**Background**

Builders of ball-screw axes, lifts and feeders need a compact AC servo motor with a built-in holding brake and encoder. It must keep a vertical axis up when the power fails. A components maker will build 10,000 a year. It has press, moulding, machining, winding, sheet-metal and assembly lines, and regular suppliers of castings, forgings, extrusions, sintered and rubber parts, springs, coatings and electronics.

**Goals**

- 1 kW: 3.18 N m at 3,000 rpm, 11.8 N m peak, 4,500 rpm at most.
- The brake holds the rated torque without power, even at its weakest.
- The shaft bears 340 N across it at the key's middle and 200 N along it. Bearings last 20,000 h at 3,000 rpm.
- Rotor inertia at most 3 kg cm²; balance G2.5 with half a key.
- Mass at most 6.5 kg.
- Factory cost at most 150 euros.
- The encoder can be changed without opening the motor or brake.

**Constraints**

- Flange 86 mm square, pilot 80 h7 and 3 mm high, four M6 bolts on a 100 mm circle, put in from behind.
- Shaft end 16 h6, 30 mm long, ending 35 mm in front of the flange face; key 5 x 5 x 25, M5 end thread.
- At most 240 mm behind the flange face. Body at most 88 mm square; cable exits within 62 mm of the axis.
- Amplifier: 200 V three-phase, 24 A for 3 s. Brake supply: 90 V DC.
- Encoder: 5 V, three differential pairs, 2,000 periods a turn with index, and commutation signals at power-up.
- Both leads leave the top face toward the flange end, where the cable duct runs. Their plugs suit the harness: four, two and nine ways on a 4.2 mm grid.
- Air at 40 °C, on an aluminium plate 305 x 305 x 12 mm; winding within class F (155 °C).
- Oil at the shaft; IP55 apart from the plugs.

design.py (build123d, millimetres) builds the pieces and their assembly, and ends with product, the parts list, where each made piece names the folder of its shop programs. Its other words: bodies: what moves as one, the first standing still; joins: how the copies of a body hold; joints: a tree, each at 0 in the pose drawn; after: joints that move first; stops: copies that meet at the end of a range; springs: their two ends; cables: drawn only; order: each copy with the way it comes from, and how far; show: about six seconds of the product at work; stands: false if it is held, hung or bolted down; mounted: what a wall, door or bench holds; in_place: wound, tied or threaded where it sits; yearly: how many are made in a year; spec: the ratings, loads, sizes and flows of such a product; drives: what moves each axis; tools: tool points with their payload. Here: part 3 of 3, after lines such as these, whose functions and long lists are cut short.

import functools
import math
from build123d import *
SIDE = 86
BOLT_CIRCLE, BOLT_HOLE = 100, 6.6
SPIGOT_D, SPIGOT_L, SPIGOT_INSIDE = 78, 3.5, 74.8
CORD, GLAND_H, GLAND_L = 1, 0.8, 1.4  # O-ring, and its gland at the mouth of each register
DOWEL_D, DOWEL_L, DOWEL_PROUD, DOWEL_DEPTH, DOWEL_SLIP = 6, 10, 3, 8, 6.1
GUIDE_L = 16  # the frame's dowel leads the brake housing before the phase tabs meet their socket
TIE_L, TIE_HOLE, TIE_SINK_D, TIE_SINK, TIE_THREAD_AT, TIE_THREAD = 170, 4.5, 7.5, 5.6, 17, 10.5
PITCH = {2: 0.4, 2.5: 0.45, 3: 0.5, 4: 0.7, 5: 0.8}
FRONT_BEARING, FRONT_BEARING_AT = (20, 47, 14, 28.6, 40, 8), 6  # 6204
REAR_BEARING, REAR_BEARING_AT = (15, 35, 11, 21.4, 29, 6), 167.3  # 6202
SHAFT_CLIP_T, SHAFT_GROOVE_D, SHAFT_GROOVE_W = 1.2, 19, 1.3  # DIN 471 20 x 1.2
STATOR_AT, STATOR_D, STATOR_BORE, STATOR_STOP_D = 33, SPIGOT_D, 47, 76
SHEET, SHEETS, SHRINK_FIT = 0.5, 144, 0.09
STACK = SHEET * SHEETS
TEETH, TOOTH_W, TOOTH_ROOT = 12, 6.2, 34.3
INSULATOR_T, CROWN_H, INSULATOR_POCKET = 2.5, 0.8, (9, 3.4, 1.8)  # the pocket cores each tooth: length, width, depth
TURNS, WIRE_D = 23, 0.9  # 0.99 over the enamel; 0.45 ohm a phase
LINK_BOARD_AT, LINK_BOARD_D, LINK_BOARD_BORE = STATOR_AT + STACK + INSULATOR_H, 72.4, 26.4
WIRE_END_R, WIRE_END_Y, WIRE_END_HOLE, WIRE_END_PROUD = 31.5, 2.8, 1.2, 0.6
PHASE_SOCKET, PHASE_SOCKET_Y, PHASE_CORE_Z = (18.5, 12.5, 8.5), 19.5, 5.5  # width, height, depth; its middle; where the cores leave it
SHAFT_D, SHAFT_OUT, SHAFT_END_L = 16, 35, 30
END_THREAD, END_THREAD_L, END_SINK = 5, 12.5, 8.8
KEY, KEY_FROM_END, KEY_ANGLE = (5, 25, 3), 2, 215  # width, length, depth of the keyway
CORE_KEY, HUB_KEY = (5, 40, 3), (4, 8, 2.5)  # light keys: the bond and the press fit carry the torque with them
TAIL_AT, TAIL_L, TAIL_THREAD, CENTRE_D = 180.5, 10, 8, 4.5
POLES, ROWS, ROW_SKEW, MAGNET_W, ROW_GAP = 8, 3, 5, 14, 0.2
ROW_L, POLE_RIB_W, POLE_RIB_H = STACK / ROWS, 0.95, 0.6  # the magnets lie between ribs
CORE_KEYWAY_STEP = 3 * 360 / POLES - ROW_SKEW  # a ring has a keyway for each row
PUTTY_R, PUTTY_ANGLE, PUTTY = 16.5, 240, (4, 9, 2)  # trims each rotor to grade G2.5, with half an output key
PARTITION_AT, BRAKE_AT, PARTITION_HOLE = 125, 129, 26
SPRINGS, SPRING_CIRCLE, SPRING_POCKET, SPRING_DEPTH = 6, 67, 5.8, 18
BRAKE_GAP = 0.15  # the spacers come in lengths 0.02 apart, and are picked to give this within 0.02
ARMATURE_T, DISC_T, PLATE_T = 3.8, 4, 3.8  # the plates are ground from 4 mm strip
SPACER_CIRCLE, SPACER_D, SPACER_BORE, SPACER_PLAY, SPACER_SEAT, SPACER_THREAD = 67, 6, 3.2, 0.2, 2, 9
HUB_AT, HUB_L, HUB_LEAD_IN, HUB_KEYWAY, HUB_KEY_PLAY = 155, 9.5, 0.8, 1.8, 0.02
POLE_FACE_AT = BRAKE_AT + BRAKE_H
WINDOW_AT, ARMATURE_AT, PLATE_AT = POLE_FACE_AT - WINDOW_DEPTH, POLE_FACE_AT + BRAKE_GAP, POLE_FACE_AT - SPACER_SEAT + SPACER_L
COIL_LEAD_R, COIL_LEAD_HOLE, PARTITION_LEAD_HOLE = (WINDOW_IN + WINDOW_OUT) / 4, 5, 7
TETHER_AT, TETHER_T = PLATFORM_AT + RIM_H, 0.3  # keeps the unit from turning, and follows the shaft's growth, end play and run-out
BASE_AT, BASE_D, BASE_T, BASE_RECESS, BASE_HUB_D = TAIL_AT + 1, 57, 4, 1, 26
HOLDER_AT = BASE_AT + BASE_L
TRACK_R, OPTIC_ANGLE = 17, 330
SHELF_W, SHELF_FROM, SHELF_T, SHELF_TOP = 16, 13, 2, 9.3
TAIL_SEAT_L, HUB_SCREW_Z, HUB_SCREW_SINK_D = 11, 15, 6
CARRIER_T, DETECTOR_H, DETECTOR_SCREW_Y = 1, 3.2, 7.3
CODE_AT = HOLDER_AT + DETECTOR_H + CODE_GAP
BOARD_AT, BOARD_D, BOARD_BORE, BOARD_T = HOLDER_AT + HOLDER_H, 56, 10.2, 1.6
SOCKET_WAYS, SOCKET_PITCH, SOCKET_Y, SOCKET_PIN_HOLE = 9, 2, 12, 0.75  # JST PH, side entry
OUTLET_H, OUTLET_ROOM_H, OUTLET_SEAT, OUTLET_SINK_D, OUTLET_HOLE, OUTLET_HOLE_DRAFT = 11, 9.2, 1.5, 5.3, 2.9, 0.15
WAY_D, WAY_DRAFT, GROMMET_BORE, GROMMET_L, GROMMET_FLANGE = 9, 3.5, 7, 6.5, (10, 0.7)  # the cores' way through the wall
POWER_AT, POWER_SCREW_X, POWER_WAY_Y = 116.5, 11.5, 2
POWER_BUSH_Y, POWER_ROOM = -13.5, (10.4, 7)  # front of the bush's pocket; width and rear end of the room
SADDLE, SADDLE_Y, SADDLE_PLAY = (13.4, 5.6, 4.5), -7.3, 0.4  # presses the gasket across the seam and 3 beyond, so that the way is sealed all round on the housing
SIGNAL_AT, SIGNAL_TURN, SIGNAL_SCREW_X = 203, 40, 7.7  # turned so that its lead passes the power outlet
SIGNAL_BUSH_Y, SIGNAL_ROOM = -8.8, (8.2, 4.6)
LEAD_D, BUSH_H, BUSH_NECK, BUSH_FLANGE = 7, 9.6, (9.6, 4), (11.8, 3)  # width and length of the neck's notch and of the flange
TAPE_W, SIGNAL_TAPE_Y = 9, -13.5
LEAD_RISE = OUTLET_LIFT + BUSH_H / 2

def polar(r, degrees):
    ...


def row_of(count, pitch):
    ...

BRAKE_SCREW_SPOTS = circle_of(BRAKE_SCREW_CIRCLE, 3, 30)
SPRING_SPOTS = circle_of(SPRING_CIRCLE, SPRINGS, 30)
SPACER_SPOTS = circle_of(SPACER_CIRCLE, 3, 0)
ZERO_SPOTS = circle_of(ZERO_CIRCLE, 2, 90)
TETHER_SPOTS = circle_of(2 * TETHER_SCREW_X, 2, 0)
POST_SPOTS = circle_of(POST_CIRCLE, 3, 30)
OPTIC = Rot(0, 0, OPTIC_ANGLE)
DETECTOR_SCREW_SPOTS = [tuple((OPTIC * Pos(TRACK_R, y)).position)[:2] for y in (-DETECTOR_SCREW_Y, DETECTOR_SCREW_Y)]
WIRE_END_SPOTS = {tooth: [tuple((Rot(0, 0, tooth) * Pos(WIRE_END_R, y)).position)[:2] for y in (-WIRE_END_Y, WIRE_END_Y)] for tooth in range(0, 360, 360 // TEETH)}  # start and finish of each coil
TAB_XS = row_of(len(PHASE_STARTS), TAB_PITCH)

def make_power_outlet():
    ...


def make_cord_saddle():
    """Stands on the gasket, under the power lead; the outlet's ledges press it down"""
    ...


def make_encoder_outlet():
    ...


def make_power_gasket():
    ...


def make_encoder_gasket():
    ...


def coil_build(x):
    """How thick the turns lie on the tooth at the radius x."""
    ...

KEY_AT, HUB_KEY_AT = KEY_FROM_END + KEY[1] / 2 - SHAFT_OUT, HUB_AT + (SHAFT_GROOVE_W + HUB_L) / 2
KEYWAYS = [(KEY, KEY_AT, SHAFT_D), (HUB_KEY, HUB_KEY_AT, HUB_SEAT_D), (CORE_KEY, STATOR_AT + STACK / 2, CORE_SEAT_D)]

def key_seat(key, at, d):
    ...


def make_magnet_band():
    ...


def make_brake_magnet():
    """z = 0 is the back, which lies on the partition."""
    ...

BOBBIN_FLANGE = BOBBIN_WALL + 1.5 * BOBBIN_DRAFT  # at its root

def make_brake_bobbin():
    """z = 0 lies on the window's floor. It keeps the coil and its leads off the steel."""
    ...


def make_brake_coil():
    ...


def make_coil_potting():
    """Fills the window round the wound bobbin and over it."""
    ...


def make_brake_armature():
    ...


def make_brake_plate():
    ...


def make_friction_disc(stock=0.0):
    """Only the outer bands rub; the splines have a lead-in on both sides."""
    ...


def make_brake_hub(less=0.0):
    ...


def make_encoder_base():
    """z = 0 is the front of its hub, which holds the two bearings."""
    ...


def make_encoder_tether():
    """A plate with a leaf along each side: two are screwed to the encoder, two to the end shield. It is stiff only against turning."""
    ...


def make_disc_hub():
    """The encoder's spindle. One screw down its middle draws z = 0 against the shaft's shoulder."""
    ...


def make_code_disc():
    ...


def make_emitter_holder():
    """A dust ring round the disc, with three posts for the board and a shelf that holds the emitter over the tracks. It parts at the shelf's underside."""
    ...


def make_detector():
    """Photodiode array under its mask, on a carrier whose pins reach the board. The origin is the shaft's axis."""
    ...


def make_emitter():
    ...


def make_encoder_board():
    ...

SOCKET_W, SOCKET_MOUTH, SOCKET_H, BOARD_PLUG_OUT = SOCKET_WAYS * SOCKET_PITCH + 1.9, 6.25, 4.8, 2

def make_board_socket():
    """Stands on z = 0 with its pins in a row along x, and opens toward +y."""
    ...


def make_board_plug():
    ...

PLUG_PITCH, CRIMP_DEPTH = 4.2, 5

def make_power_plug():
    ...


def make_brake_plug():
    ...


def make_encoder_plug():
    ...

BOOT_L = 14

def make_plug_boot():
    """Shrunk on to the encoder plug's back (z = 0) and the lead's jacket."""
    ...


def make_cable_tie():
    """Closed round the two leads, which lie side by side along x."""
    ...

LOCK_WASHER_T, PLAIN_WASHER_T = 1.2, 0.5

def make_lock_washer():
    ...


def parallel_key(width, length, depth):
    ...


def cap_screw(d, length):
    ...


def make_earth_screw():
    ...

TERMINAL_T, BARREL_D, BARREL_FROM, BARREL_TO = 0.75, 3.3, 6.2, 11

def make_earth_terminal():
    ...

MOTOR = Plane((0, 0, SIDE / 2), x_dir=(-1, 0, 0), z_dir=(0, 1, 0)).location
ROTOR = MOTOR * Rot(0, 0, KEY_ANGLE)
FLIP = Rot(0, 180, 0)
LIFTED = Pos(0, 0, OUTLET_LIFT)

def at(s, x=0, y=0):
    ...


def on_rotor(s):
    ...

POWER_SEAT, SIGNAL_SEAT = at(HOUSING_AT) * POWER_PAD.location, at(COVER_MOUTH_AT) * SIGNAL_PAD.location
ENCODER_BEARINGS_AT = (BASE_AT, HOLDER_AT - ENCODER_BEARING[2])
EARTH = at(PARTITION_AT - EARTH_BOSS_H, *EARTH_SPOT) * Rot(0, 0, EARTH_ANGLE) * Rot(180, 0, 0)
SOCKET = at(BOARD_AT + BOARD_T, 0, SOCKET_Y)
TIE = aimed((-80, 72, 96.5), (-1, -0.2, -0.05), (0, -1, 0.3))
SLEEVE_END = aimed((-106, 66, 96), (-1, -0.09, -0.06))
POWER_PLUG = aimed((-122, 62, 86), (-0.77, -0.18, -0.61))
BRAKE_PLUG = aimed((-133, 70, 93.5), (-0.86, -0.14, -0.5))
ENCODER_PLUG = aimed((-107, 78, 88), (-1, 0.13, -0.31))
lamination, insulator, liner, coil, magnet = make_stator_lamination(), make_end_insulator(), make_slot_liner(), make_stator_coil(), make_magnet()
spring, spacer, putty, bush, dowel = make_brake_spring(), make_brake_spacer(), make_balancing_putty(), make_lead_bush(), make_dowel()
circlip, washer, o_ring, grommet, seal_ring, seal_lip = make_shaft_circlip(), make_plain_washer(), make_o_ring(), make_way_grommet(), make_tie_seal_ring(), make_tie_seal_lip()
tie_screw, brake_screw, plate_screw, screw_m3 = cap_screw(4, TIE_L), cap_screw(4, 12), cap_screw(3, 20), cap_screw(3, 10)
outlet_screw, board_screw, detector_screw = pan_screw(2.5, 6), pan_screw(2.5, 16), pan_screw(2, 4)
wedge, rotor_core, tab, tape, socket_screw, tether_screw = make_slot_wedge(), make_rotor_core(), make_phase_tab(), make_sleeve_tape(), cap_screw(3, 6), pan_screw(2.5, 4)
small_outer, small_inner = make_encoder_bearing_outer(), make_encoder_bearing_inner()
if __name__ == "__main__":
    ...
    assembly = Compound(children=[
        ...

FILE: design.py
        ROTOR * key_seat(*KEYWAYS[0]).location * parallel_key(*KEY),  # Output key-1
        ROTOR * key_seat(*KEYWAYS[1]).location * parallel_key(*HUB_KEY),  # Hub key-1
        ROTOR * key_seat(*KEYWAYS[2]).location * parallel_key(*CORE_KEY),  # Core key-1
        *[on_rotor(s) * circlip for s in (FRONT_BEARING_AT - SHAFT_CLIP_T, HUB_AT + HUB_L)],  # Shaft circlip
        *[on_rotor(STATOR_AT + row * ROW_L) * Rot(0, 0, (1 - row) * CORE_KEYWAY_STEP) * rotor_core for row in range(ROWS)],  # Rotor core
        *[on_rotor(STATOR_AT + ROW_GAP / 2 + row * ROW_L) * Rot(0, 0, k * 360 / POLES + (row - 1) * ROW_SKEW) * magnet for row in range(ROWS) for k in range(POLES)],  # Magnet
        on_rotor(STATOR_AT + ROW_GAP / 2) * make_magnet_band(),  # Magnet band-1
        *[ROTOR * Rot(0, 0, PUTTY_ANGLE) * place * putty for place in (Pos(PUTTY_R, 0, STATOR_AT) * FLIP, Pos(-PUTTY_R, 0, STATOR_AT + STACK))],  # Balancing putty
        at(BRAKE_AT) * make_brake_magnet(),  # Brake magnet-1
        at(WINDOW_AT) * make_brake_bobbin(),  # Brake bobbin-1
        at(WINDOW_AT + BOBBIN_FLANGE) * make_brake_coil(),  # Brake coil-1
        at(WINDOW_AT) * make_coil_potting(),  # Coil potting-1
        *[at(POLE_FACE_AT - SPRING_DEPTH, *spot) * spring for spot in SPRING_SPOTS],  # Brake spring
        *[at(POLE_FACE_AT - SPACER_SEAT, *spot) * spacer for spot in SPACER_SPOTS],  # Brake spacer
        at(ARMATURE_AT) * make_brake_armature(),  # Brake armature-1
        on_rotor(ARMATURE_AT + ARMATURE_T) * make_friction_disc(),  # Friction disc-1
        at(PLATE_AT) * make_brake_plate(),  # Brake plate-1
        *[at(PLATE_AT + PLATE_T, *spot) * plate_screw for spot in SPACER_SPOTS],  # Plate screw
        *[at(PARTITION_AT, *spot) * FLIP * brake_screw for spot in BRAKE_SCREW_SPOTS],  # Brake screw
        on_rotor(HUB_AT) * make_brake_hub(),  # Brake hub-1
        EARTH * make_earth_terminal(),  # Earth terminal-1
        EARTH * Pos(0, 0, TERMINAL_T) * make_lock_washer(),  # Lock washer-1
        EARTH * Pos(0, 0, TERMINAL_T + LOCK_WASHER_T) * make_earth_screw(),  # Earth screw-1
        at(BASE_AT) * make_encoder_base(),  # Encoder base-1
        *[at(s) * small_outer for s in ENCODER_BEARINGS_AT],  # Encoder bearing outer
        *[on_rotor(s) * small_inner for s in ENCODER_BEARINGS_AT],  # Encoder bearing inner
        at(TETHER_AT) * make_encoder_tether(),  # Encoder tether-1
        *[at(TETHER_AT, *spot) * FLIP * tether_screw for spot in TETHER_SPOTS],  # Tether screw
        *[at(TETHER_AT + TETHER_T, *spot) * washer for spot in ZERO_SPOTS],  # Plain washer
        *[at(TETHER_AT + TETHER_T + PLAIN_WASHER_T, *spot) * screw_m3 for spot in ZERO_SPOTS],  # Base screw
        at(HOLDER_AT) * OPTIC * make_detector(),  # Detector-1

        *[at(HOLDER_AT + CARRIER_T, *spot) * detector_screw for spot in DETECTOR_SCREW_SPOTS],  # Detector screw
        on_rotor(TAIL_AT) * make_disc_hub(),  # Disc hub-1
        on_rotor(CODE_AT) * make_code_disc(),  # Code disc-1
        on_rotor(TAIL_AT + HUB_SCREW_Z) * cap_screw(3, 12),  # Hub screw-1
        at(HOLDER_AT) * make_emitter_holder(),  # Emitter holder-1
        at(HOLDER_AT + SHELF_TOP + 1) * OPTIC * Pos(TRACK_R, 0) * FLIP * make_emitter(),  # Emitter-1
        at(BOARD_AT) * make_encoder_board(),  # Encoder board-1
        *[at(BOARD_AT + BOARD_T, *spot) * board_screw for spot in POST_SPOTS],  # Board screw
        SOCKET * make_board_socket(),  # Board socket-1
        SOCKET * make_board_plug(),  # Board plug-1
        *[seat * grommet for seat in (POWER_SEAT * Pos(0, POWER_WAY_Y), SIGNAL_SEAT)],  # Way grommet
        POWER_SEAT * make_power_gasket(),  # Power gasket-1
        POWER_SEAT * LIFTED * make_power_outlet(),  # Power outlet-1
        POWER_SEAT * LIFTED * Pos(0, SADDLE_Y) * make_cord_saddle(),  # Cord saddle-1
        SIGNAL_SEAT * make_encoder_gasket(),  # Encoder gasket-1
        SIGNAL_SEAT * LIFTED * make_encoder_outlet(),  # Encoder outlet-1
        *[seat * LIFTED * Pos(0, y) * bush for seat, y in ((POWER_SEAT, POWER_BUSH_Y), (SIGNAL_SEAT, SIGNAL_BUSH_Y))],  # Lead bush
        *[seat * LIFTED * Pos(side * x, 0, OUTLET_SEAT) * outlet_screw for seat, x in ((POWER_SEAT, POWER_SCREW_X), (SIGNAL_SEAT, SIGNAL_SCREW_X)) for side in (-1, 1)],  # Outlet screw
        TIE * make_cable_tie(),  # Cable tie-1
        *[place * tape for place in (SLEEVE_END * Pos(0, 0, -TAPE_W), SIGNAL_SEAT * Pos(0, SIGNAL_TAPE_Y, LEAD_RISE) * Rot(90, 0, 0))],  # Sleeve tape
        POWER_PLUG * make_power_plug(),  # Power plug-1
        BRAKE_PLUG * make_brake_plug(),  # Brake plug-1
        ENCODER_PLUG * make_encoder_plug(),  # Encoder plug-1
        ENCODER_PLUG * make_plug_boot(),  # Plug boot-1
    ])

# ======== Wiring

CORE_WIRE, BRAKE_WIRE, SIGNAL_WIRE = 1.9, 1.4, 0.9
LOOP_R = 32  # of the signal cores under the cover
UP = Vector(0, 0, 1)


def point(place, x=0, y=0, z=0):
    return (place * Pos(x, y, z)).position


def heading(place):
    return place.z_axis.direction


def bent(corners, d):
    """Points and directions along straight runs between the corners, with bends of a little over three diameters."""
    corners = [Vector(c) for c in corners]
    way = [(corners[0], (corners[1] - corners[0]).normalized())]
    for before, corner, after in zip(corners, corners[1:], corners[2:]):
        a, b = (corner - before).normalized(), (after - corner).normalized()
        half = math.radians(a.get_angle(b)) / 2
        if half > 0.01:
            radius = 3.15 * d
            way += [(corner - a * radius * math.tan(half), a), (corner + (b - a).normalized() * radius * (1 / math.cos(half) - 1), (a + b).normalized()), (corner + b * radius * math.tan(half), b)]
    return [*way, (corners[-1], (corners[-1] - corners[-2]).normalized())]


def inside(jacket, across, up):
    """A core's way through a jacket, off its middle."""
    return [(p + UP.cross(t).normalized() * across + t.cross(UP.cross(t)).normalized() * up, t) for p, t in jacket]


def cable(d, colour, way):
    return {"d": d, "finish": f"{colour} plastic", "through": [["stator", [round(v, 2) for v in p], [round(v, 3) for v in t]] for p, t in way]}


def core(d, colour, corners, jacket, across, up, plug, cavity):
    """A core from its terminal in the motor, through the jacket, to its contact in the plug."""
    way = inside(jacket, across, up)
    return cable(d, colour, bent([*corners, way[0][0]], d) + way[1:] + [(point(plug, *cavity, z), heading(plug)) for z in (0, CRIMP_DEPTH)])


def wire_end(spot):
    """An end of a coil's wire, from its head up through the link board."""
    head = STATOR_AT + STACK + INSULATOR_T + CROWN_H + coil_build(WIRE_END_R)
    return {**cable(WIRE_D, "", [(point(MOTOR, *spot, z), heading(MOTOR)) for z in (head, LINK_BOARD_AT + BOARD_T + WIRE_END_PROUD)]), "finish": "copper"}


def under_outlet(seat, across, up, depth, way_y=0):
    """The two corners of a core's way up through the body's wall into an outlet."""
    return [point(seat, across, way_y + up, -depth), point(seat, across, way_y + up, LEAD_RISE + up)]


def power_way(across, up, depth):
    return under_outlet(POWER_SEAT, across, up, depth, POWER_WAY_Y + 0.5)


def phase_corners(x, across, up):
    top = PHASE_SOCKET_Y + PHASE_SOCKET[1] / 2
    return [point(MOTOR, x, top + y, PARTITION_AT - PHASE_CORE_Z) for y in (-2.5, 1.5)] + power_way(across, up, 7)


def brake_corners(side):
    """From the bobbin's spout, round the phase socket."""
    r, z = COIL_LEAD_R + side * 0.75, POWER_AT + POWER_WAY_Y + 3
    return [point(MOTOR, r, 0, WINDOW_AT + BOBBIN_FLANGE), point(MOTOR, r, 0, z - 2), point(MOTOR, *polar(r + 5, 35), z), point(MOTOR, *polar(r + 5, 62), z), *power_way(-side * 0.8, 1.8, 11.5 - side * 0.75)]


def service_loop(x, across, up):
    """The corners of a signal core from its place in the board's plug, once round the encoder, to the outlet: the cover lifts far enough to reach the plug."""
    way = point(MOTOR.inverse() * SIGNAL_SEAT, across, up)
    r, mouth, drop = LOOP_R - way.X, SOCKET_MOUTH + BOARD_PLUG_OUT, BOARD_AT + BOARD_T + SOCKET_H / 2 - SIGNAL_AT
    fan = [point(SOCKET, x, mouth + y, SOCKET_H / 2) for y in (0, 5.4 - 0.28 * x)]
    return fan + [point(MOTOR, *polar(r, angle), way.Z + drop * max(angle + 50, 0) / 100) for angle in range(50, -251, -20)] + under_outlet(SIGNAL_SEAT, across, up, way.Y - r)


POWER_JACKET = bent([point(POWER_SEAT, 0, SADDLE_Y + 2.3, LEAD_RISE), point(POWER_SEAT, 0, -36, LEAD_RISE), (-24, 76, 101), point(TIE, 3.8), point(SLEEVE_END)], LEAD_D)
SIGNAL_JACKET = bent([point(SIGNAL_SEAT, 0, SIGNAL_BUSH_Y + 4, LEAD_RISE), point(SIGNAL_SEAT, 0, -26, LEAD_RISE), (-35, 131, 94), point(TIE, -3.8, 0, -11), point(TIE, -3.8, 0, 3),
                      point(ENCODER_PLUG, z=4 - BOOT_L)], LEAD_D)
HALF_GRID = PLUG_PITCH / 2
PHASES = [("black", 1.9, 0.2, (-HALF_GRID, -HALF_GRID)), ("white", -0.95, -1.45, (HALF_GRID, HALF_GRID)), ("red", -1.9, 0.2, (HALF_GRID, -HALF_GRID))]
SIGNAL_COLOURS = ["red", "black", "blue", "brown", "green", "purple", "white", "yellow", "grey"]  # 5 V, 0 V, A, /A, B, /B, Z, /Z, screen

# Supplies, all from the amplifier's cabinet:
#   Motor: three phases from a 200 V amplifier, 6.7 A rated and 24 A for 3 s, by the four-way plug, 1.25 mm2 cores, the phase socket and the link board's tabs.
#          Four coils in series make a phase; the phases meet in a star. The cabinet's breaker and the amplifier's overload trip protect winding and lead.
#          The plug's contacts carry 13 A for good; the peak warms them by 30 K in its 3 s, and the trip keeps the mean current to the rated one.
#   Earth: the green core ends on its own screw in the brake housing. Joint faces, threads and screw seats are bare, and bond the other castings to it.
#   Brake: 90 V DC, 0.11 A, from the cabinet's fused brake relay with its varistor, on two 0.3 mm2 cores of the power lead and the two-way plug.
#   Encoder: 5 V, up to 0.2 A with its three RS-422 pairs loaded, on the screened encoder lead and the nine-way plug; the board feeds emitter and detector.
#   Stop: the cabinet's stop button opens the main contactor and the brake relay, and the springs then hold the shaft.
cables = [
    cable(LEAD_D, "black", POWER_JACKET),
    cable(LEAD_D, "black", SIGNAL_JACKET),
    *[core(CORE_WIRE, colour, phase_corners(x, across, up), POWER_JACKET, across, up, POWER_PLUG, cavity) for x, (colour, across, up, cavity) in zip(TAB_XS, PHASES)],
    core(CORE_WIRE, "green", [*[point(EARTH, x, 0, BARREL_D / 2 + rise) for x, rise in ((BARREL_FROM + 1, 0), (13, 0), (23, 3.3))], *power_way(0.95, -1.45, 12.5)],
         POWER_JACKET, 0.95, -1.45, POWER_PLUG, (-HALF_GRID, HALF_GRID)),
    *[core(BRAKE_WIRE, "#e07a30", brake_corners(side), POWER_JACKET, -side * 0.8, 1.8, BRAKE_PLUG, (0, -side * HALF_GRID)) for side in (-1, 1)],
    *[wire_end(spot) for pair in WIRE_END_SPOTS.values() for spot in pair],
    *[core(SIGNAL_WIRE, colour, service_loop(x, 1.1 * i, 1.1 * j), SIGNAL_JACKET, 1.1 * i, 1.1 * j, ENCODER_PLUG, (PLUG_PITCH * j, -PLUG_PITCH * i))
      for colour, x, (i, j) in zip(SIGNAL_COLOURS, row_of(SOCKET_WAYS, SOCKET_PITCH), [(i, j) for i in (1, 0, -1) for j in (-1, 0, 1)])],
]


# ======== Product

def copies(name, count, first=1):
    return [f"{name}-{k}" for k in range(first, first + count)]


def made(name, material, finish, **more):
    return {name: {"folder": name.lower().replace(" ", "_"), "material": material, "finish": finish, **more}}


def bought(name, what, material, finish, grams, **more):
    return {name: {"bought": what, "material": material, "finish": finish, "grams": grams, **more}}


def put(names, way, travel):
    return {"put": [names] if isinstance(names, str) else list(names), "from": [round(v, 3) for v in way], "travel": travel}


def group(name, *steps):
    return {"group": name, "steps": list(steps)}


FRONT, REAR, ABOVE = (0, -1, 0), (0, 1, 0), (0, 0, 1)
KEY_WAY = tuple(ROTOR.x_axis.direction)
AXIS = {"at": [0, 0, SIDE / 2], "axis": [0, 1, 0]}
PAINT, LOCKED, TIE_SEAL_NAME = "#1c1c1e paint", "with locking patch", "bonded seal M4, 4.1 x 7.2 x 1, FKM"
LAMINATIONS, COILS, LINERS, MAGNETS = copies("Stator lamination", SHEETS), copies("Stator coil", TEETH), copies("Slot liner", TEETH), copies("Magnet", POLES * ROWS)
WEDGES, CORES, TABS = copies("Slot wedge", TEETH), copies("Rotor core", ROWS), copies("Phase tab", len(TAB_XS))
SMALL_OUTERS, SMALL_INNERS = copies("Encoder bearing outer", 2), copies("Encoder bearing inner", 2)

product = {
    "name": "AC servo motor, 1 kW, 86 mm flange, with holding brake",
    "yearly": 10000,
    "pieces": {
        **made("Front bracket", "aluminium A380", "#7a7a78 aluminium"),
        **made("Frame", "aluminium 6063-T6", PAINT),
        **made("Brake housing", "aluminium A380", PAINT),
        **made("End shield", "aluminium A380", PAINT),
        **made("Encoder cover", "aluminium A380", PAINT),
        **made("Power outlet", "aluminium A380", PAINT),
        **made("Encoder outlet", "aluminium A380", PAINT),
        **made("Cord saddle", "aluminium A380", "aluminium"),
        **made("Cover gasket", "rubber NBR", "black rubber"),
        **made("Power gasket", "rubber NBR", "black rubber"),
        **made("Encoder gasket", "rubber NBR", "black rubber"),
        **made("Lead bush", "rubber NBR", "black rubber"),
        **made("Stator lamination", "electrical steel M400-50A", "grey steel"),
        **made("End insulator", "PPS-GF40", "#d9cfae plastic"),  # bears the heat of a class F winding, and is V0 by nature
        **made("Slot liner", "PET", "white plastic"),  # a class F laminate of polyester film and fleece
        **made("Slot wedge", "pultruded GRP", "#d8c89a plastic"),  # class F glass polyester
        **made("Link board", "FR4", "green"),
        **made("Shaft", "steel C45", "#8f8d8a steel"),
        **made("Rotor core", "sintered steel", "grey steel"),
        **made("Brake magnet", "free-cutting steel 11SMnPb30", "zinc steel"),
        **made("Brake bobbin", "PA6-GF30 V0", "black plastic"),
        **made("Brake spring", "spring steel", "grey steel"),
        **made("Brake spacer", "free-cutting steel 11SMnPb30", "steel"),
        **made("Brake armature", "mild steel S235", "grey steel"),
        **made("Brake plate", "mild steel S235", "grey steel"),
        **made("Friction disc", "bakelite", "#5a4632 plastic"),  # a resin-bonded brake lining, friction 0.35 or more on ground steel
        **made("Brake hub", "sintered steel", "grey steel"),
        **made("Encoder base", "aluminium 6061-T6", "aluminium"),
        **made("Encoder tether", "stainless spring steel 301", "stainless steel"),
        **made("Disc hub", "stainless steel 303", "stainless steel"),
        **made("Emitter holder", "PBT-GF30", "black plastic"),
        **made("Encoder board", "FR4", "green"),
        **bought("Stator coil", f"enamelled copper winding wire {WIRE_D} mm, grade 2, class F, {TURNS} turns", "copper", "copper", 24.5),
        **bought("Phase tab", "solder tab 6.3 x 0.8, IEC 61210, 25 A", "brass, tinned", "tin", 0.4),
        **bought("Phase socket", "panel socket for 3 tabs 6.3 x 0.8, floating crimp contacts, side entry, 25 A", "PA66", "white plastic", 4),
        **bought("Brake coil", "enamelled copper winding wire 0.135 mm, class F, 4200 turns, taped, coil 90 V 10 W", "copper", "copper", 90),
        **bought("Coil potting", "epoxy potting resin", "epoxy", "#b5772a plastic", 4),
        **bought("Magnet", "arc magnet NdFeB N38SH, R22.7 x R19.55 x 14 x 23.8, nickel plated", "NdFeB", "nickel", 8),
        **bought("Magnet band", "glass-fibre banding tape with epoxy, 0.3 mm", "glass fibre", "#c9c08a plastic", 5),
        **bought("Balancing putty", "epoxy balancing putty", "epoxy", "blue plastic", 0.15),
        **bought("Code disc", "glass code disc 42 x 16 x 1, 2000 lines, index and 8-pole commutation tracks", "glass", "clear", 3),
        **bought("Detector", "photodiode array with mask and comparators, 6 channels, 5 V 20 mA", "FR4", "dark grey plastic", 0.9),
        **bought("Emitter", "infrared LED 3 mm, 850 nm, collimating lens, 20 mA", "epoxy", "clear", 0.1),
        **bought("Board socket", "JST PH header S9B-PH-K, 9 ways, side entry, 2 A", "PA66", "white plastic", 0.7),
        **bought("Board plug", "JST PH housing PHR-9 with crimp contacts, 2 A", "PA66", "white plastic", 0.6),
        **bought("Power plug", "power input plug, 200 V three-phase supply and earth: crimp connector, 4 ways, 4.2 mm grid, panel latches, high-current contacts 13 A, 24 A for 3 s", "PA66", "#c2a777 plastic", 2.4),
        **bought("Brake plug", "power input plug, 90 V DC supply: crimp connector, 2 ways, 4.2 mm grid, 9 A", "PA66", "#a29c7e plastic", 1.2),
        **bought("Encoder plug", "signal plug with 5 V DC supply: crimp connector, 9 ways, 4.2 mm grid", "PA66", "#b09c6c plastic", 3.5),
        **bought("Way grommet", f"rubber sleeve grommet, hole {WAY_D}, bore {GROMMET_BORE}, {GROMMET_L} long", "rubber", "black rubber", 0.2),
        **bought("Plug boot", "heat-shrink sleeve 19 / 6, adhesive lined", "rubber", "black rubber", 0.8),
        **bought("Sleeve tape", "PVC insulating tape 9 mm", "PVC", "black plastic", 0.3),
        **bought("Cable tie", "cable tie 2.5 x 100, nylon, 80 N", "pa66", "black plastic", 0.3, flexible=True),
        **bought("Earth terminal", "crimp ring terminal M4, bare, 0.5-1.5 mm2", "copper, tinned", "tin", 0.56),
        **bought("Shaft seal", "rotary shaft seal 20 x 35 x 7, type A, nbr", "rubber", "black rubber", 10),
        **bought("Bore circlip", "bore circlip DIN 472 47 x 1.75, groove 49.5 x 1.85", "spring steel", "blackened spring steel", 6.5, flexible=True),
        **bought("Shaft circlip", "shaft circlip DIN 471 20 x 1.2, groove 19 x 1.3", "spring steel", "blackened spring steel", 1.3, flexible=True),
        **bought("Wave washer", "wave spring washer for bearing 6202, 34.6 x 29 x 0.4, 60 N", "spring steel", "bright steel", 0.9, flexible=True),
        **bought("Lock washer", "spring lock washer M4, DIN 7980, square section, 4.1 x 7 x 1.2", "zinc steel", "zinc steel", 0.2),
        **bought("Tie seal ring", TIE_SEAL_NAME, "zinc steel", "zinc steel", 0.13),
        **bought("Tie seal lip", TIE_SEAL_NAME, "rubber", "black rubber", 0.02),
        **bought("Stator pin", "slotted spring pin ISO 8752 3 x 10, heavy duty, 6.32 kN", "spring steel", "oiled spring steel", 0.33, flexible=True),  # shut in by frame, core and spigot; it also springs tight between the first two
        **bought("Output key", "parallel key DIN6885 A 5 x 5 x 25, steel C45", "steel C45", "blackened steel", 4.7),
        **bought("Hub key", "parallel key DIN6885 A 4 x 4 x 8, steel C45", "steel C45", "bright steel", 0.9),
        **bought("Core key", "parallel key DIN6885 A 5 x 5 x 40, steel C45", "steel C45", "bright steel", 7.6),
        **bought("Tie screw", f"through bolt M4 x {TIE_L}, hexagon socket head, class 10.9, {LOCKED}", "alloy steel", "blackened steel", 17.5,
                 threads=[{"male": True, "d": 4, "pitch": PITCH[4], "from": [0, 0, 20 - TIE_L], "to": [0, 0, -TIE_L]}]),
        "Outlet screw": {"bought": f"ISO7045 M2.5x6 {LOCKED}", "finish": "blackened steel"},
        **{name: {"bought": size} for name, size in {
            "Front bearing outer": "BEARING 6204", "Front bearing inner": "BEARING 6204", "Rear bearing outer": "BEARING 6202", "Rear bearing inner": "BEARING 6202",
            "Encoder bearing outer": "BEARING 6801", "Encoder bearing inner": "BEARING 6801", "O-ring": f"ORING {SPIGOT_D}x{CORD}", "Creep ring": f"ORING {REAR_BEARING[1]}x{CORD}",
            "Dowel": f"ISO2338 {DOWEL_D}x{DOWEL_L}", "Guide dowel": f"ISO2338 {DOWEL_D}x{GUIDE_L}", "Plain washer": "ISO7089 M3", "Earth screw": "ISO7380 M4x8"}.items()},
        **{name: {"bought": f"{size} {LOCKED}"} for name, size in {
            "Brake screw": "ISO4762 M4x12", "Plate screw": "ISO4762 M3x20", "Cover screw": "ISO4762 M3x10", "Base screw": "ISO4762 M3x10", "Socket screw": "ISO4762 M3x6",
            "Board screw": "ISO7045 M2.5x16", "Detector screw": "ISO7045 M2x4", "Tether screw": "ISO7045 M2.5x4", "Hub screw": "ISO4762 M3x12"}.items()},
    },
    "bodies": {
        "stator": ["Front bracket-1"],
        "rotor": ["Shaft-1", "Output key-1", "Hub key-1", "Core key-1", "Shaft circlip-1", "Shaft circlip-2", "Front bearing inner-1", "Rear bearing inner-1", *CORES, *MAGNETS, "Magnet band-1",
                  "Balancing putty-1", "Balancing putty-2", "Brake hub-1", "Disc hub-1", "Code disc-1", "Hub screw-1", *SMALL_INNERS,
                  "Friction disc-1"],  # the disc turns with the rotor, and floats along the splines when the brake opens
        "armature": ["Brake armature-1"],
    },
    "joins": [
        *[[sheet, "Frame-1", "press"] for sheet in LAMINATIONS],  # the sheets are baked into one stack by their varnish
        ["End insulator-1", LAMINATIONS[0], "glue"], ["End insulator-2", LAMINATIONS[-1], "glue"],
        *[[part, "End insulator-1", "glue"] for part in COILS + LINERS],  # the impregnating varnish bonds all of the winding together
        *[[wedge, liner, "glue"] for wedge, liner in zip(WEDGES, LINERS)],
        ["Link board-1", "End insulator-2", "glue"], *[[tab, "Link board-1", "solder"] for tab in TABS],
        ["Dowel-1", "Front bracket-1", "press"], ["Guide dowel-1", "Frame-1", "press"], ["Dowel-2", "Brake housing-1", "press"],
        ["Shaft seal-1", "Front bracket-1", "press"],
        ["Front bearing outer-1", "Front bracket-1", "glue"],  # retaining compound, cured with the ring against its shoulder
        ["Bore circlip-1", "Front bracket-1", "snap"], *[[clip, "Shaft-1", "snap"] for clip in copies("Shaft circlip", 2)],
        *[[part, "Shaft-1", "press"] for part in ("Front bearing inner-1", "Rear bearing inner-1", "Brake hub-1", "Output key-1", "Hub key-1", "Core key-1")],
        *[[core_ring, "Shaft-1", "glue"] for core_ring in CORES],  # retaining compound
        *[[part, CORES[k // POLES], "glue"] for k, part in enumerate(MAGNETS)],
        ["Balancing putty-1", CORES[0], "glue"], ["Balancing putty-2", CORES[-1], "glue"],
        ["Magnet band-1", "Magnet-1", "glue"],  # its resin bonds it to every magnet
        ["Coil potting-1", "Brake magnet-1", "glue"], ["Brake coil-1", "Coil potting-1", "glue"], ["Brake coil-1", "Brake bobbin-1", "linked"],
        *[[outer, "Encoder base-1", "glue"] for outer in SMALL_OUTERS],
        *[[inner, "Disc hub-1", "glue"] for inner in SMALL_INNERS],  # cured under a weight of 10 N, which preloads the pair
        ["Code disc-1", "Disc hub-1", "glue"],  # its tracks are centred to 0.01 on the running hub before the glue is cured
        *[[part, "Encoder board-1", "solder"] for part in ("Emitter-1", "Detector-1", "Board socket-1")],
        ["Board plug-1", "Board socket-1", "press"],  # a friction lock that two fingers undo
        ["Way grommet-1", "Brake housing-1", "press"], ["Way grommet-2", "Encoder cover-1", "press"],
        ["Plug boot-1", "Encoder plug-1", "glue"],
    ],
    "joints": [
        {"name": "shaft", "type": "hinge", "on": "stator", "moves": "rotor", **AXIS, "after": {"brake": BRAKE_GAP}},
        {"name": "brake", "type": "slide", "on": "stator", "moves": "armature", "at": [0, ARMATURE_AT, SIDE / 2], "axis": list(FRONT), "range": [0, BRAKE_GAP]},
    ],
    "stops": [{"joint": "brake", "at": 0, "between": ["Brake armature-1", "Friction disc-1"]}, {"joint": "brake", "at": BRAKE_GAP, "between": ["Brake armature-1", "Brake magnet-1"]}],
    "springs": [{"copy": name, "from": ["stator", list(point(MOTOR, *spot, POLE_FACE_AT - SPRING_DEPTH))], "to": ["armature", list(point(MOTOR, *spot, ARMATURE_AT))]}
                for name, spot in zip(copies("Brake spring", SPRINGS), SPRING_SPOTS)],
    "drives": [
        {"joint": "shaft", "by": ["Stator coil-1", "Magnet-9"], "rated": 3.18, "peak": 11.8, "speed": 4500 * 6, "brake": True},
    ],
    "tools": [{"on": "Shaft-1", "at": [0, KEY_AT, SIDE / 2], "payload_kg": 35}],
    "cables": cables,
    "order": [
        {"put": ["Front bracket-1"]},
        put("Dowel-1", REAR, 12),
        put(["Front bearing outer-1", "Front bearing inner-1"], REAR, 30),
        put("Bore circlip-1", REAR, 15),
        group("rotor", {"put": ["Shaft-1"]}, put("Core key-1", KEY_WAY, 15),
              *[step for row, core_ring in enumerate(CORES) for step in (
                  group(f"row {row + 1}", {"put": [core_ring]}, put(MAGNETS[row * POLES:(row + 1) * POLES], REAR, 30)), put(f"@row {row + 1}", REAR, 175))],
              {"put": ["Magnet band-1"], "in_place": "wound"}, put("Balancing putty-1", FRONT, 75), put("Balancing putty-2", REAR, 100), put("Hub key-1", KEY_WAY, 15)),
        put("@rotor", REAR, 75),
        put("Shaft circlip-1", FRONT, 45),
        put("Shaft seal-1", FRONT, 45),
        put("O-ring-1", REAR, 180),
        group("stator",
              {"put": ["Frame-1"]}, put("Guide dowel-1", REAR, 12),
              group("core", {"put": LAMINATIONS[:1]}, *[put(sheet, REAR, 5) for sheet in LAMINATIONS[1:]],
                    put(LINERS, REAR, 80), put("End insulator-1", FRONT, 10), put("End insulator-2", REAR, 10), {"put": COILS, "in_place": "wound"}, put(WEDGES, REAR, 95),
                    group("links", {"put": ["Link board-1"]}, put(TABS, REAR, 8)), put("@links", REAR, 10)),
              put("@core", REAR, 90), put("Stator pin-1", REAR, 20)),
        put("@stator", REAR, 180),
        group("housing",
              {"put": ["Brake housing-1"]}, put("Dowel-2", REAR, 12), put("O-ring-2", FRONT, 10), put("Way grommet-1", ABOVE, 10),
              group("magnet", {"put": ["Brake magnet-1"]}, group("bobbin", {"put": ["Brake bobbin-1"]}, {"put": ["Brake coil-1"], "in_place": "wound"}), put("@bobbin", REAR, 35),
                    {"put": ["Coil potting-1"], "in_place": "poured"}),
              put("@magnet", REAR, 55), put(copies("Brake screw", 3), FRONT, 35),
              put("Earth terminal-1", FRONT, 25), put("Lock washer-1", FRONT, 25), put("Earth screw-1", FRONT, 30),
              put("Phase socket-1", FRONT, 25), put(copies("Socket screw", 2), FRONT, 30)),  # all six cores of the power lead are wired here, in the open housing
        put("@housing", REAR, 100),  # its socket goes on to the stator's tabs
        put("Brake hub-1", REAR, 45),
        put("Shaft circlip-2", REAR, 40),
        put(copies("Brake spring", SPRINGS), REAR, 45),
        put(copies("Brake spacer", 3), REAR, 30),
        put("Brake armature-1", REAR, 45),
        put("Friction disc-1", REAR, 40),  # it drops on to the hub while it is still free, and only then is the brake closed
        put("Brake plate-1", REAR, 35),
        put(copies("Plate screw", 3), REAR, 35),
        put(["Rear bearing outer-1", "Rear bearing inner-1"], REAR, 35),
        put("Wave washer-1", REAR, 25),
        group("shield", {"put": ["End shield-1"]}, put("O-ring-3", FRONT, 10), put("Creep ring-1", FRONT, 10)),
        put("@shield", REAR, 35),
        *[put(pair, REAR, 15) for pair in zip(copies("Tie seal ring", 4), copies("Tie seal lip", 4))],
        put(copies("Tie screw", 4), REAR, TIE_L + 25),  # crosswise, to 1.6 N m only: the warm body stretches them further
        group("encoder",  # built and tested on the bench; it goes on and comes off whole, by three screws
              {"put": ["Encoder base-1"]}, put([SMALL_OUTERS[0], SMALL_INNERS[0]], FRONT, 10), put([SMALL_OUTERS[1], SMALL_INNERS[1]], REAR, 10),
              put("Detector-1", REAR, 15), put(copies("Detector screw", 2), REAR, 20), put("Disc hub-1", REAR, 30), put("Code disc-1", REAR, 15),
              put("Emitter holder-1", REAR, 20), put("Emitter-1", REAR, 12),
              group("board", {"put": ["Encoder board-1"]}, put("Board socket-1", REAR, 8)), put("@board", REAR, 10), put(copies("Board screw", 3), REAR, 25),
              put("Encoder tether-1", FRONT, 15), put(copies("Tether screw", 2), FRONT, 15)),
        put("@encoder", REAR, 20),
        put("Hub screw-1", REAR, 30),  # direct current holds the rotor on a pole, and the hub is turned to the edge of its U track first
        put(copies("Plain washer", 2), REAR, 25),
        put(copies("Base screw", 2), REAR, 35),
        group("cover", {"put": ["Encoder cover-1"]}, put("Way grommet-2", ABOVE, 10), put("Encoder gasket-1", ABOVE, 10), put("Lead bush-2", ABOVE, 15),
              put("Encoder outlet-1", ABOVE, 15), put(copies("Outlet screw", 2, first=3), ABOVE, 20)),
        put("Cover gasket-1", REAR, 30),
        put("Board plug-1", ABOVE, 30),  # the cover hangs beside it on the lead's loop
        put("@cover", REAR, 35),
        put(copies("Cover screw", 4), REAR, 40),
        put("Power gasket-1", ABOVE, 10),
        put("Cord saddle-1", ABOVE, 15),
        put("Lead bush-1", ABOVE, 15),
        put("Power outlet-1", ABOVE, 15),
        put(copies("Outlet screw", 2), ABOVE, 20),
        put("Output key-1", KEY_WAY, 15),
        {"put": copies("Sleeve tape", 2), "in_place": "wound"},
        put("Power plug-1", heading(POWER_PLUG), 20),
        put("Brake plug-1", heading(BRAKE_PLUG), 20),
        put("Plug boot-1", heading(ENCODER_PLUG), 10),
        put("Encoder plug-1", heading(ENCODER_PLUG), 10),
        {"put": ["Cable tie-1"], "in_place": "tied"},
    ],
    "show": [{"move": {"brake": BRAKE_GAP}, "seconds": 0.4}, {"move": {"shaft": 90}, "seconds": 0.7}, {"move": {"shaft": -90}, "seconds": 1},
             {"move": {"shaft": 1080}, "seconds": 2.2, "steady": True}, {"move": {"shaft": 720}, "seconds": 1.3}, {"move": {"brake": 0}, "seconds": 0.4}],
    "stands": False,
    "mounted": ["Front bracket-1"],
    "spec": {
        "grams": 5850, "volts": 200, "watts": 1000, "ip": 55,  # the body is IP55, the plugs are open
        "mates": [["Front bracket-1", f"PCD {BOLT_CIRCLE}"], ["Shaft-1", f"M{END_THREAD}"]],
        "loads": [{"on": "Shaft-1", "newtons": 340, "way": [0, 0, -1], "at": [0, KEY_AT, SIDE / 2]}, {"on": "Shaft-1", "newtons": 200, "way": list(REAR), "at": [0, -SHAFT_OUT, SIDE / 2]},
                  {"joint": "shaft", "newton_metres": 11.8}],
    },
}
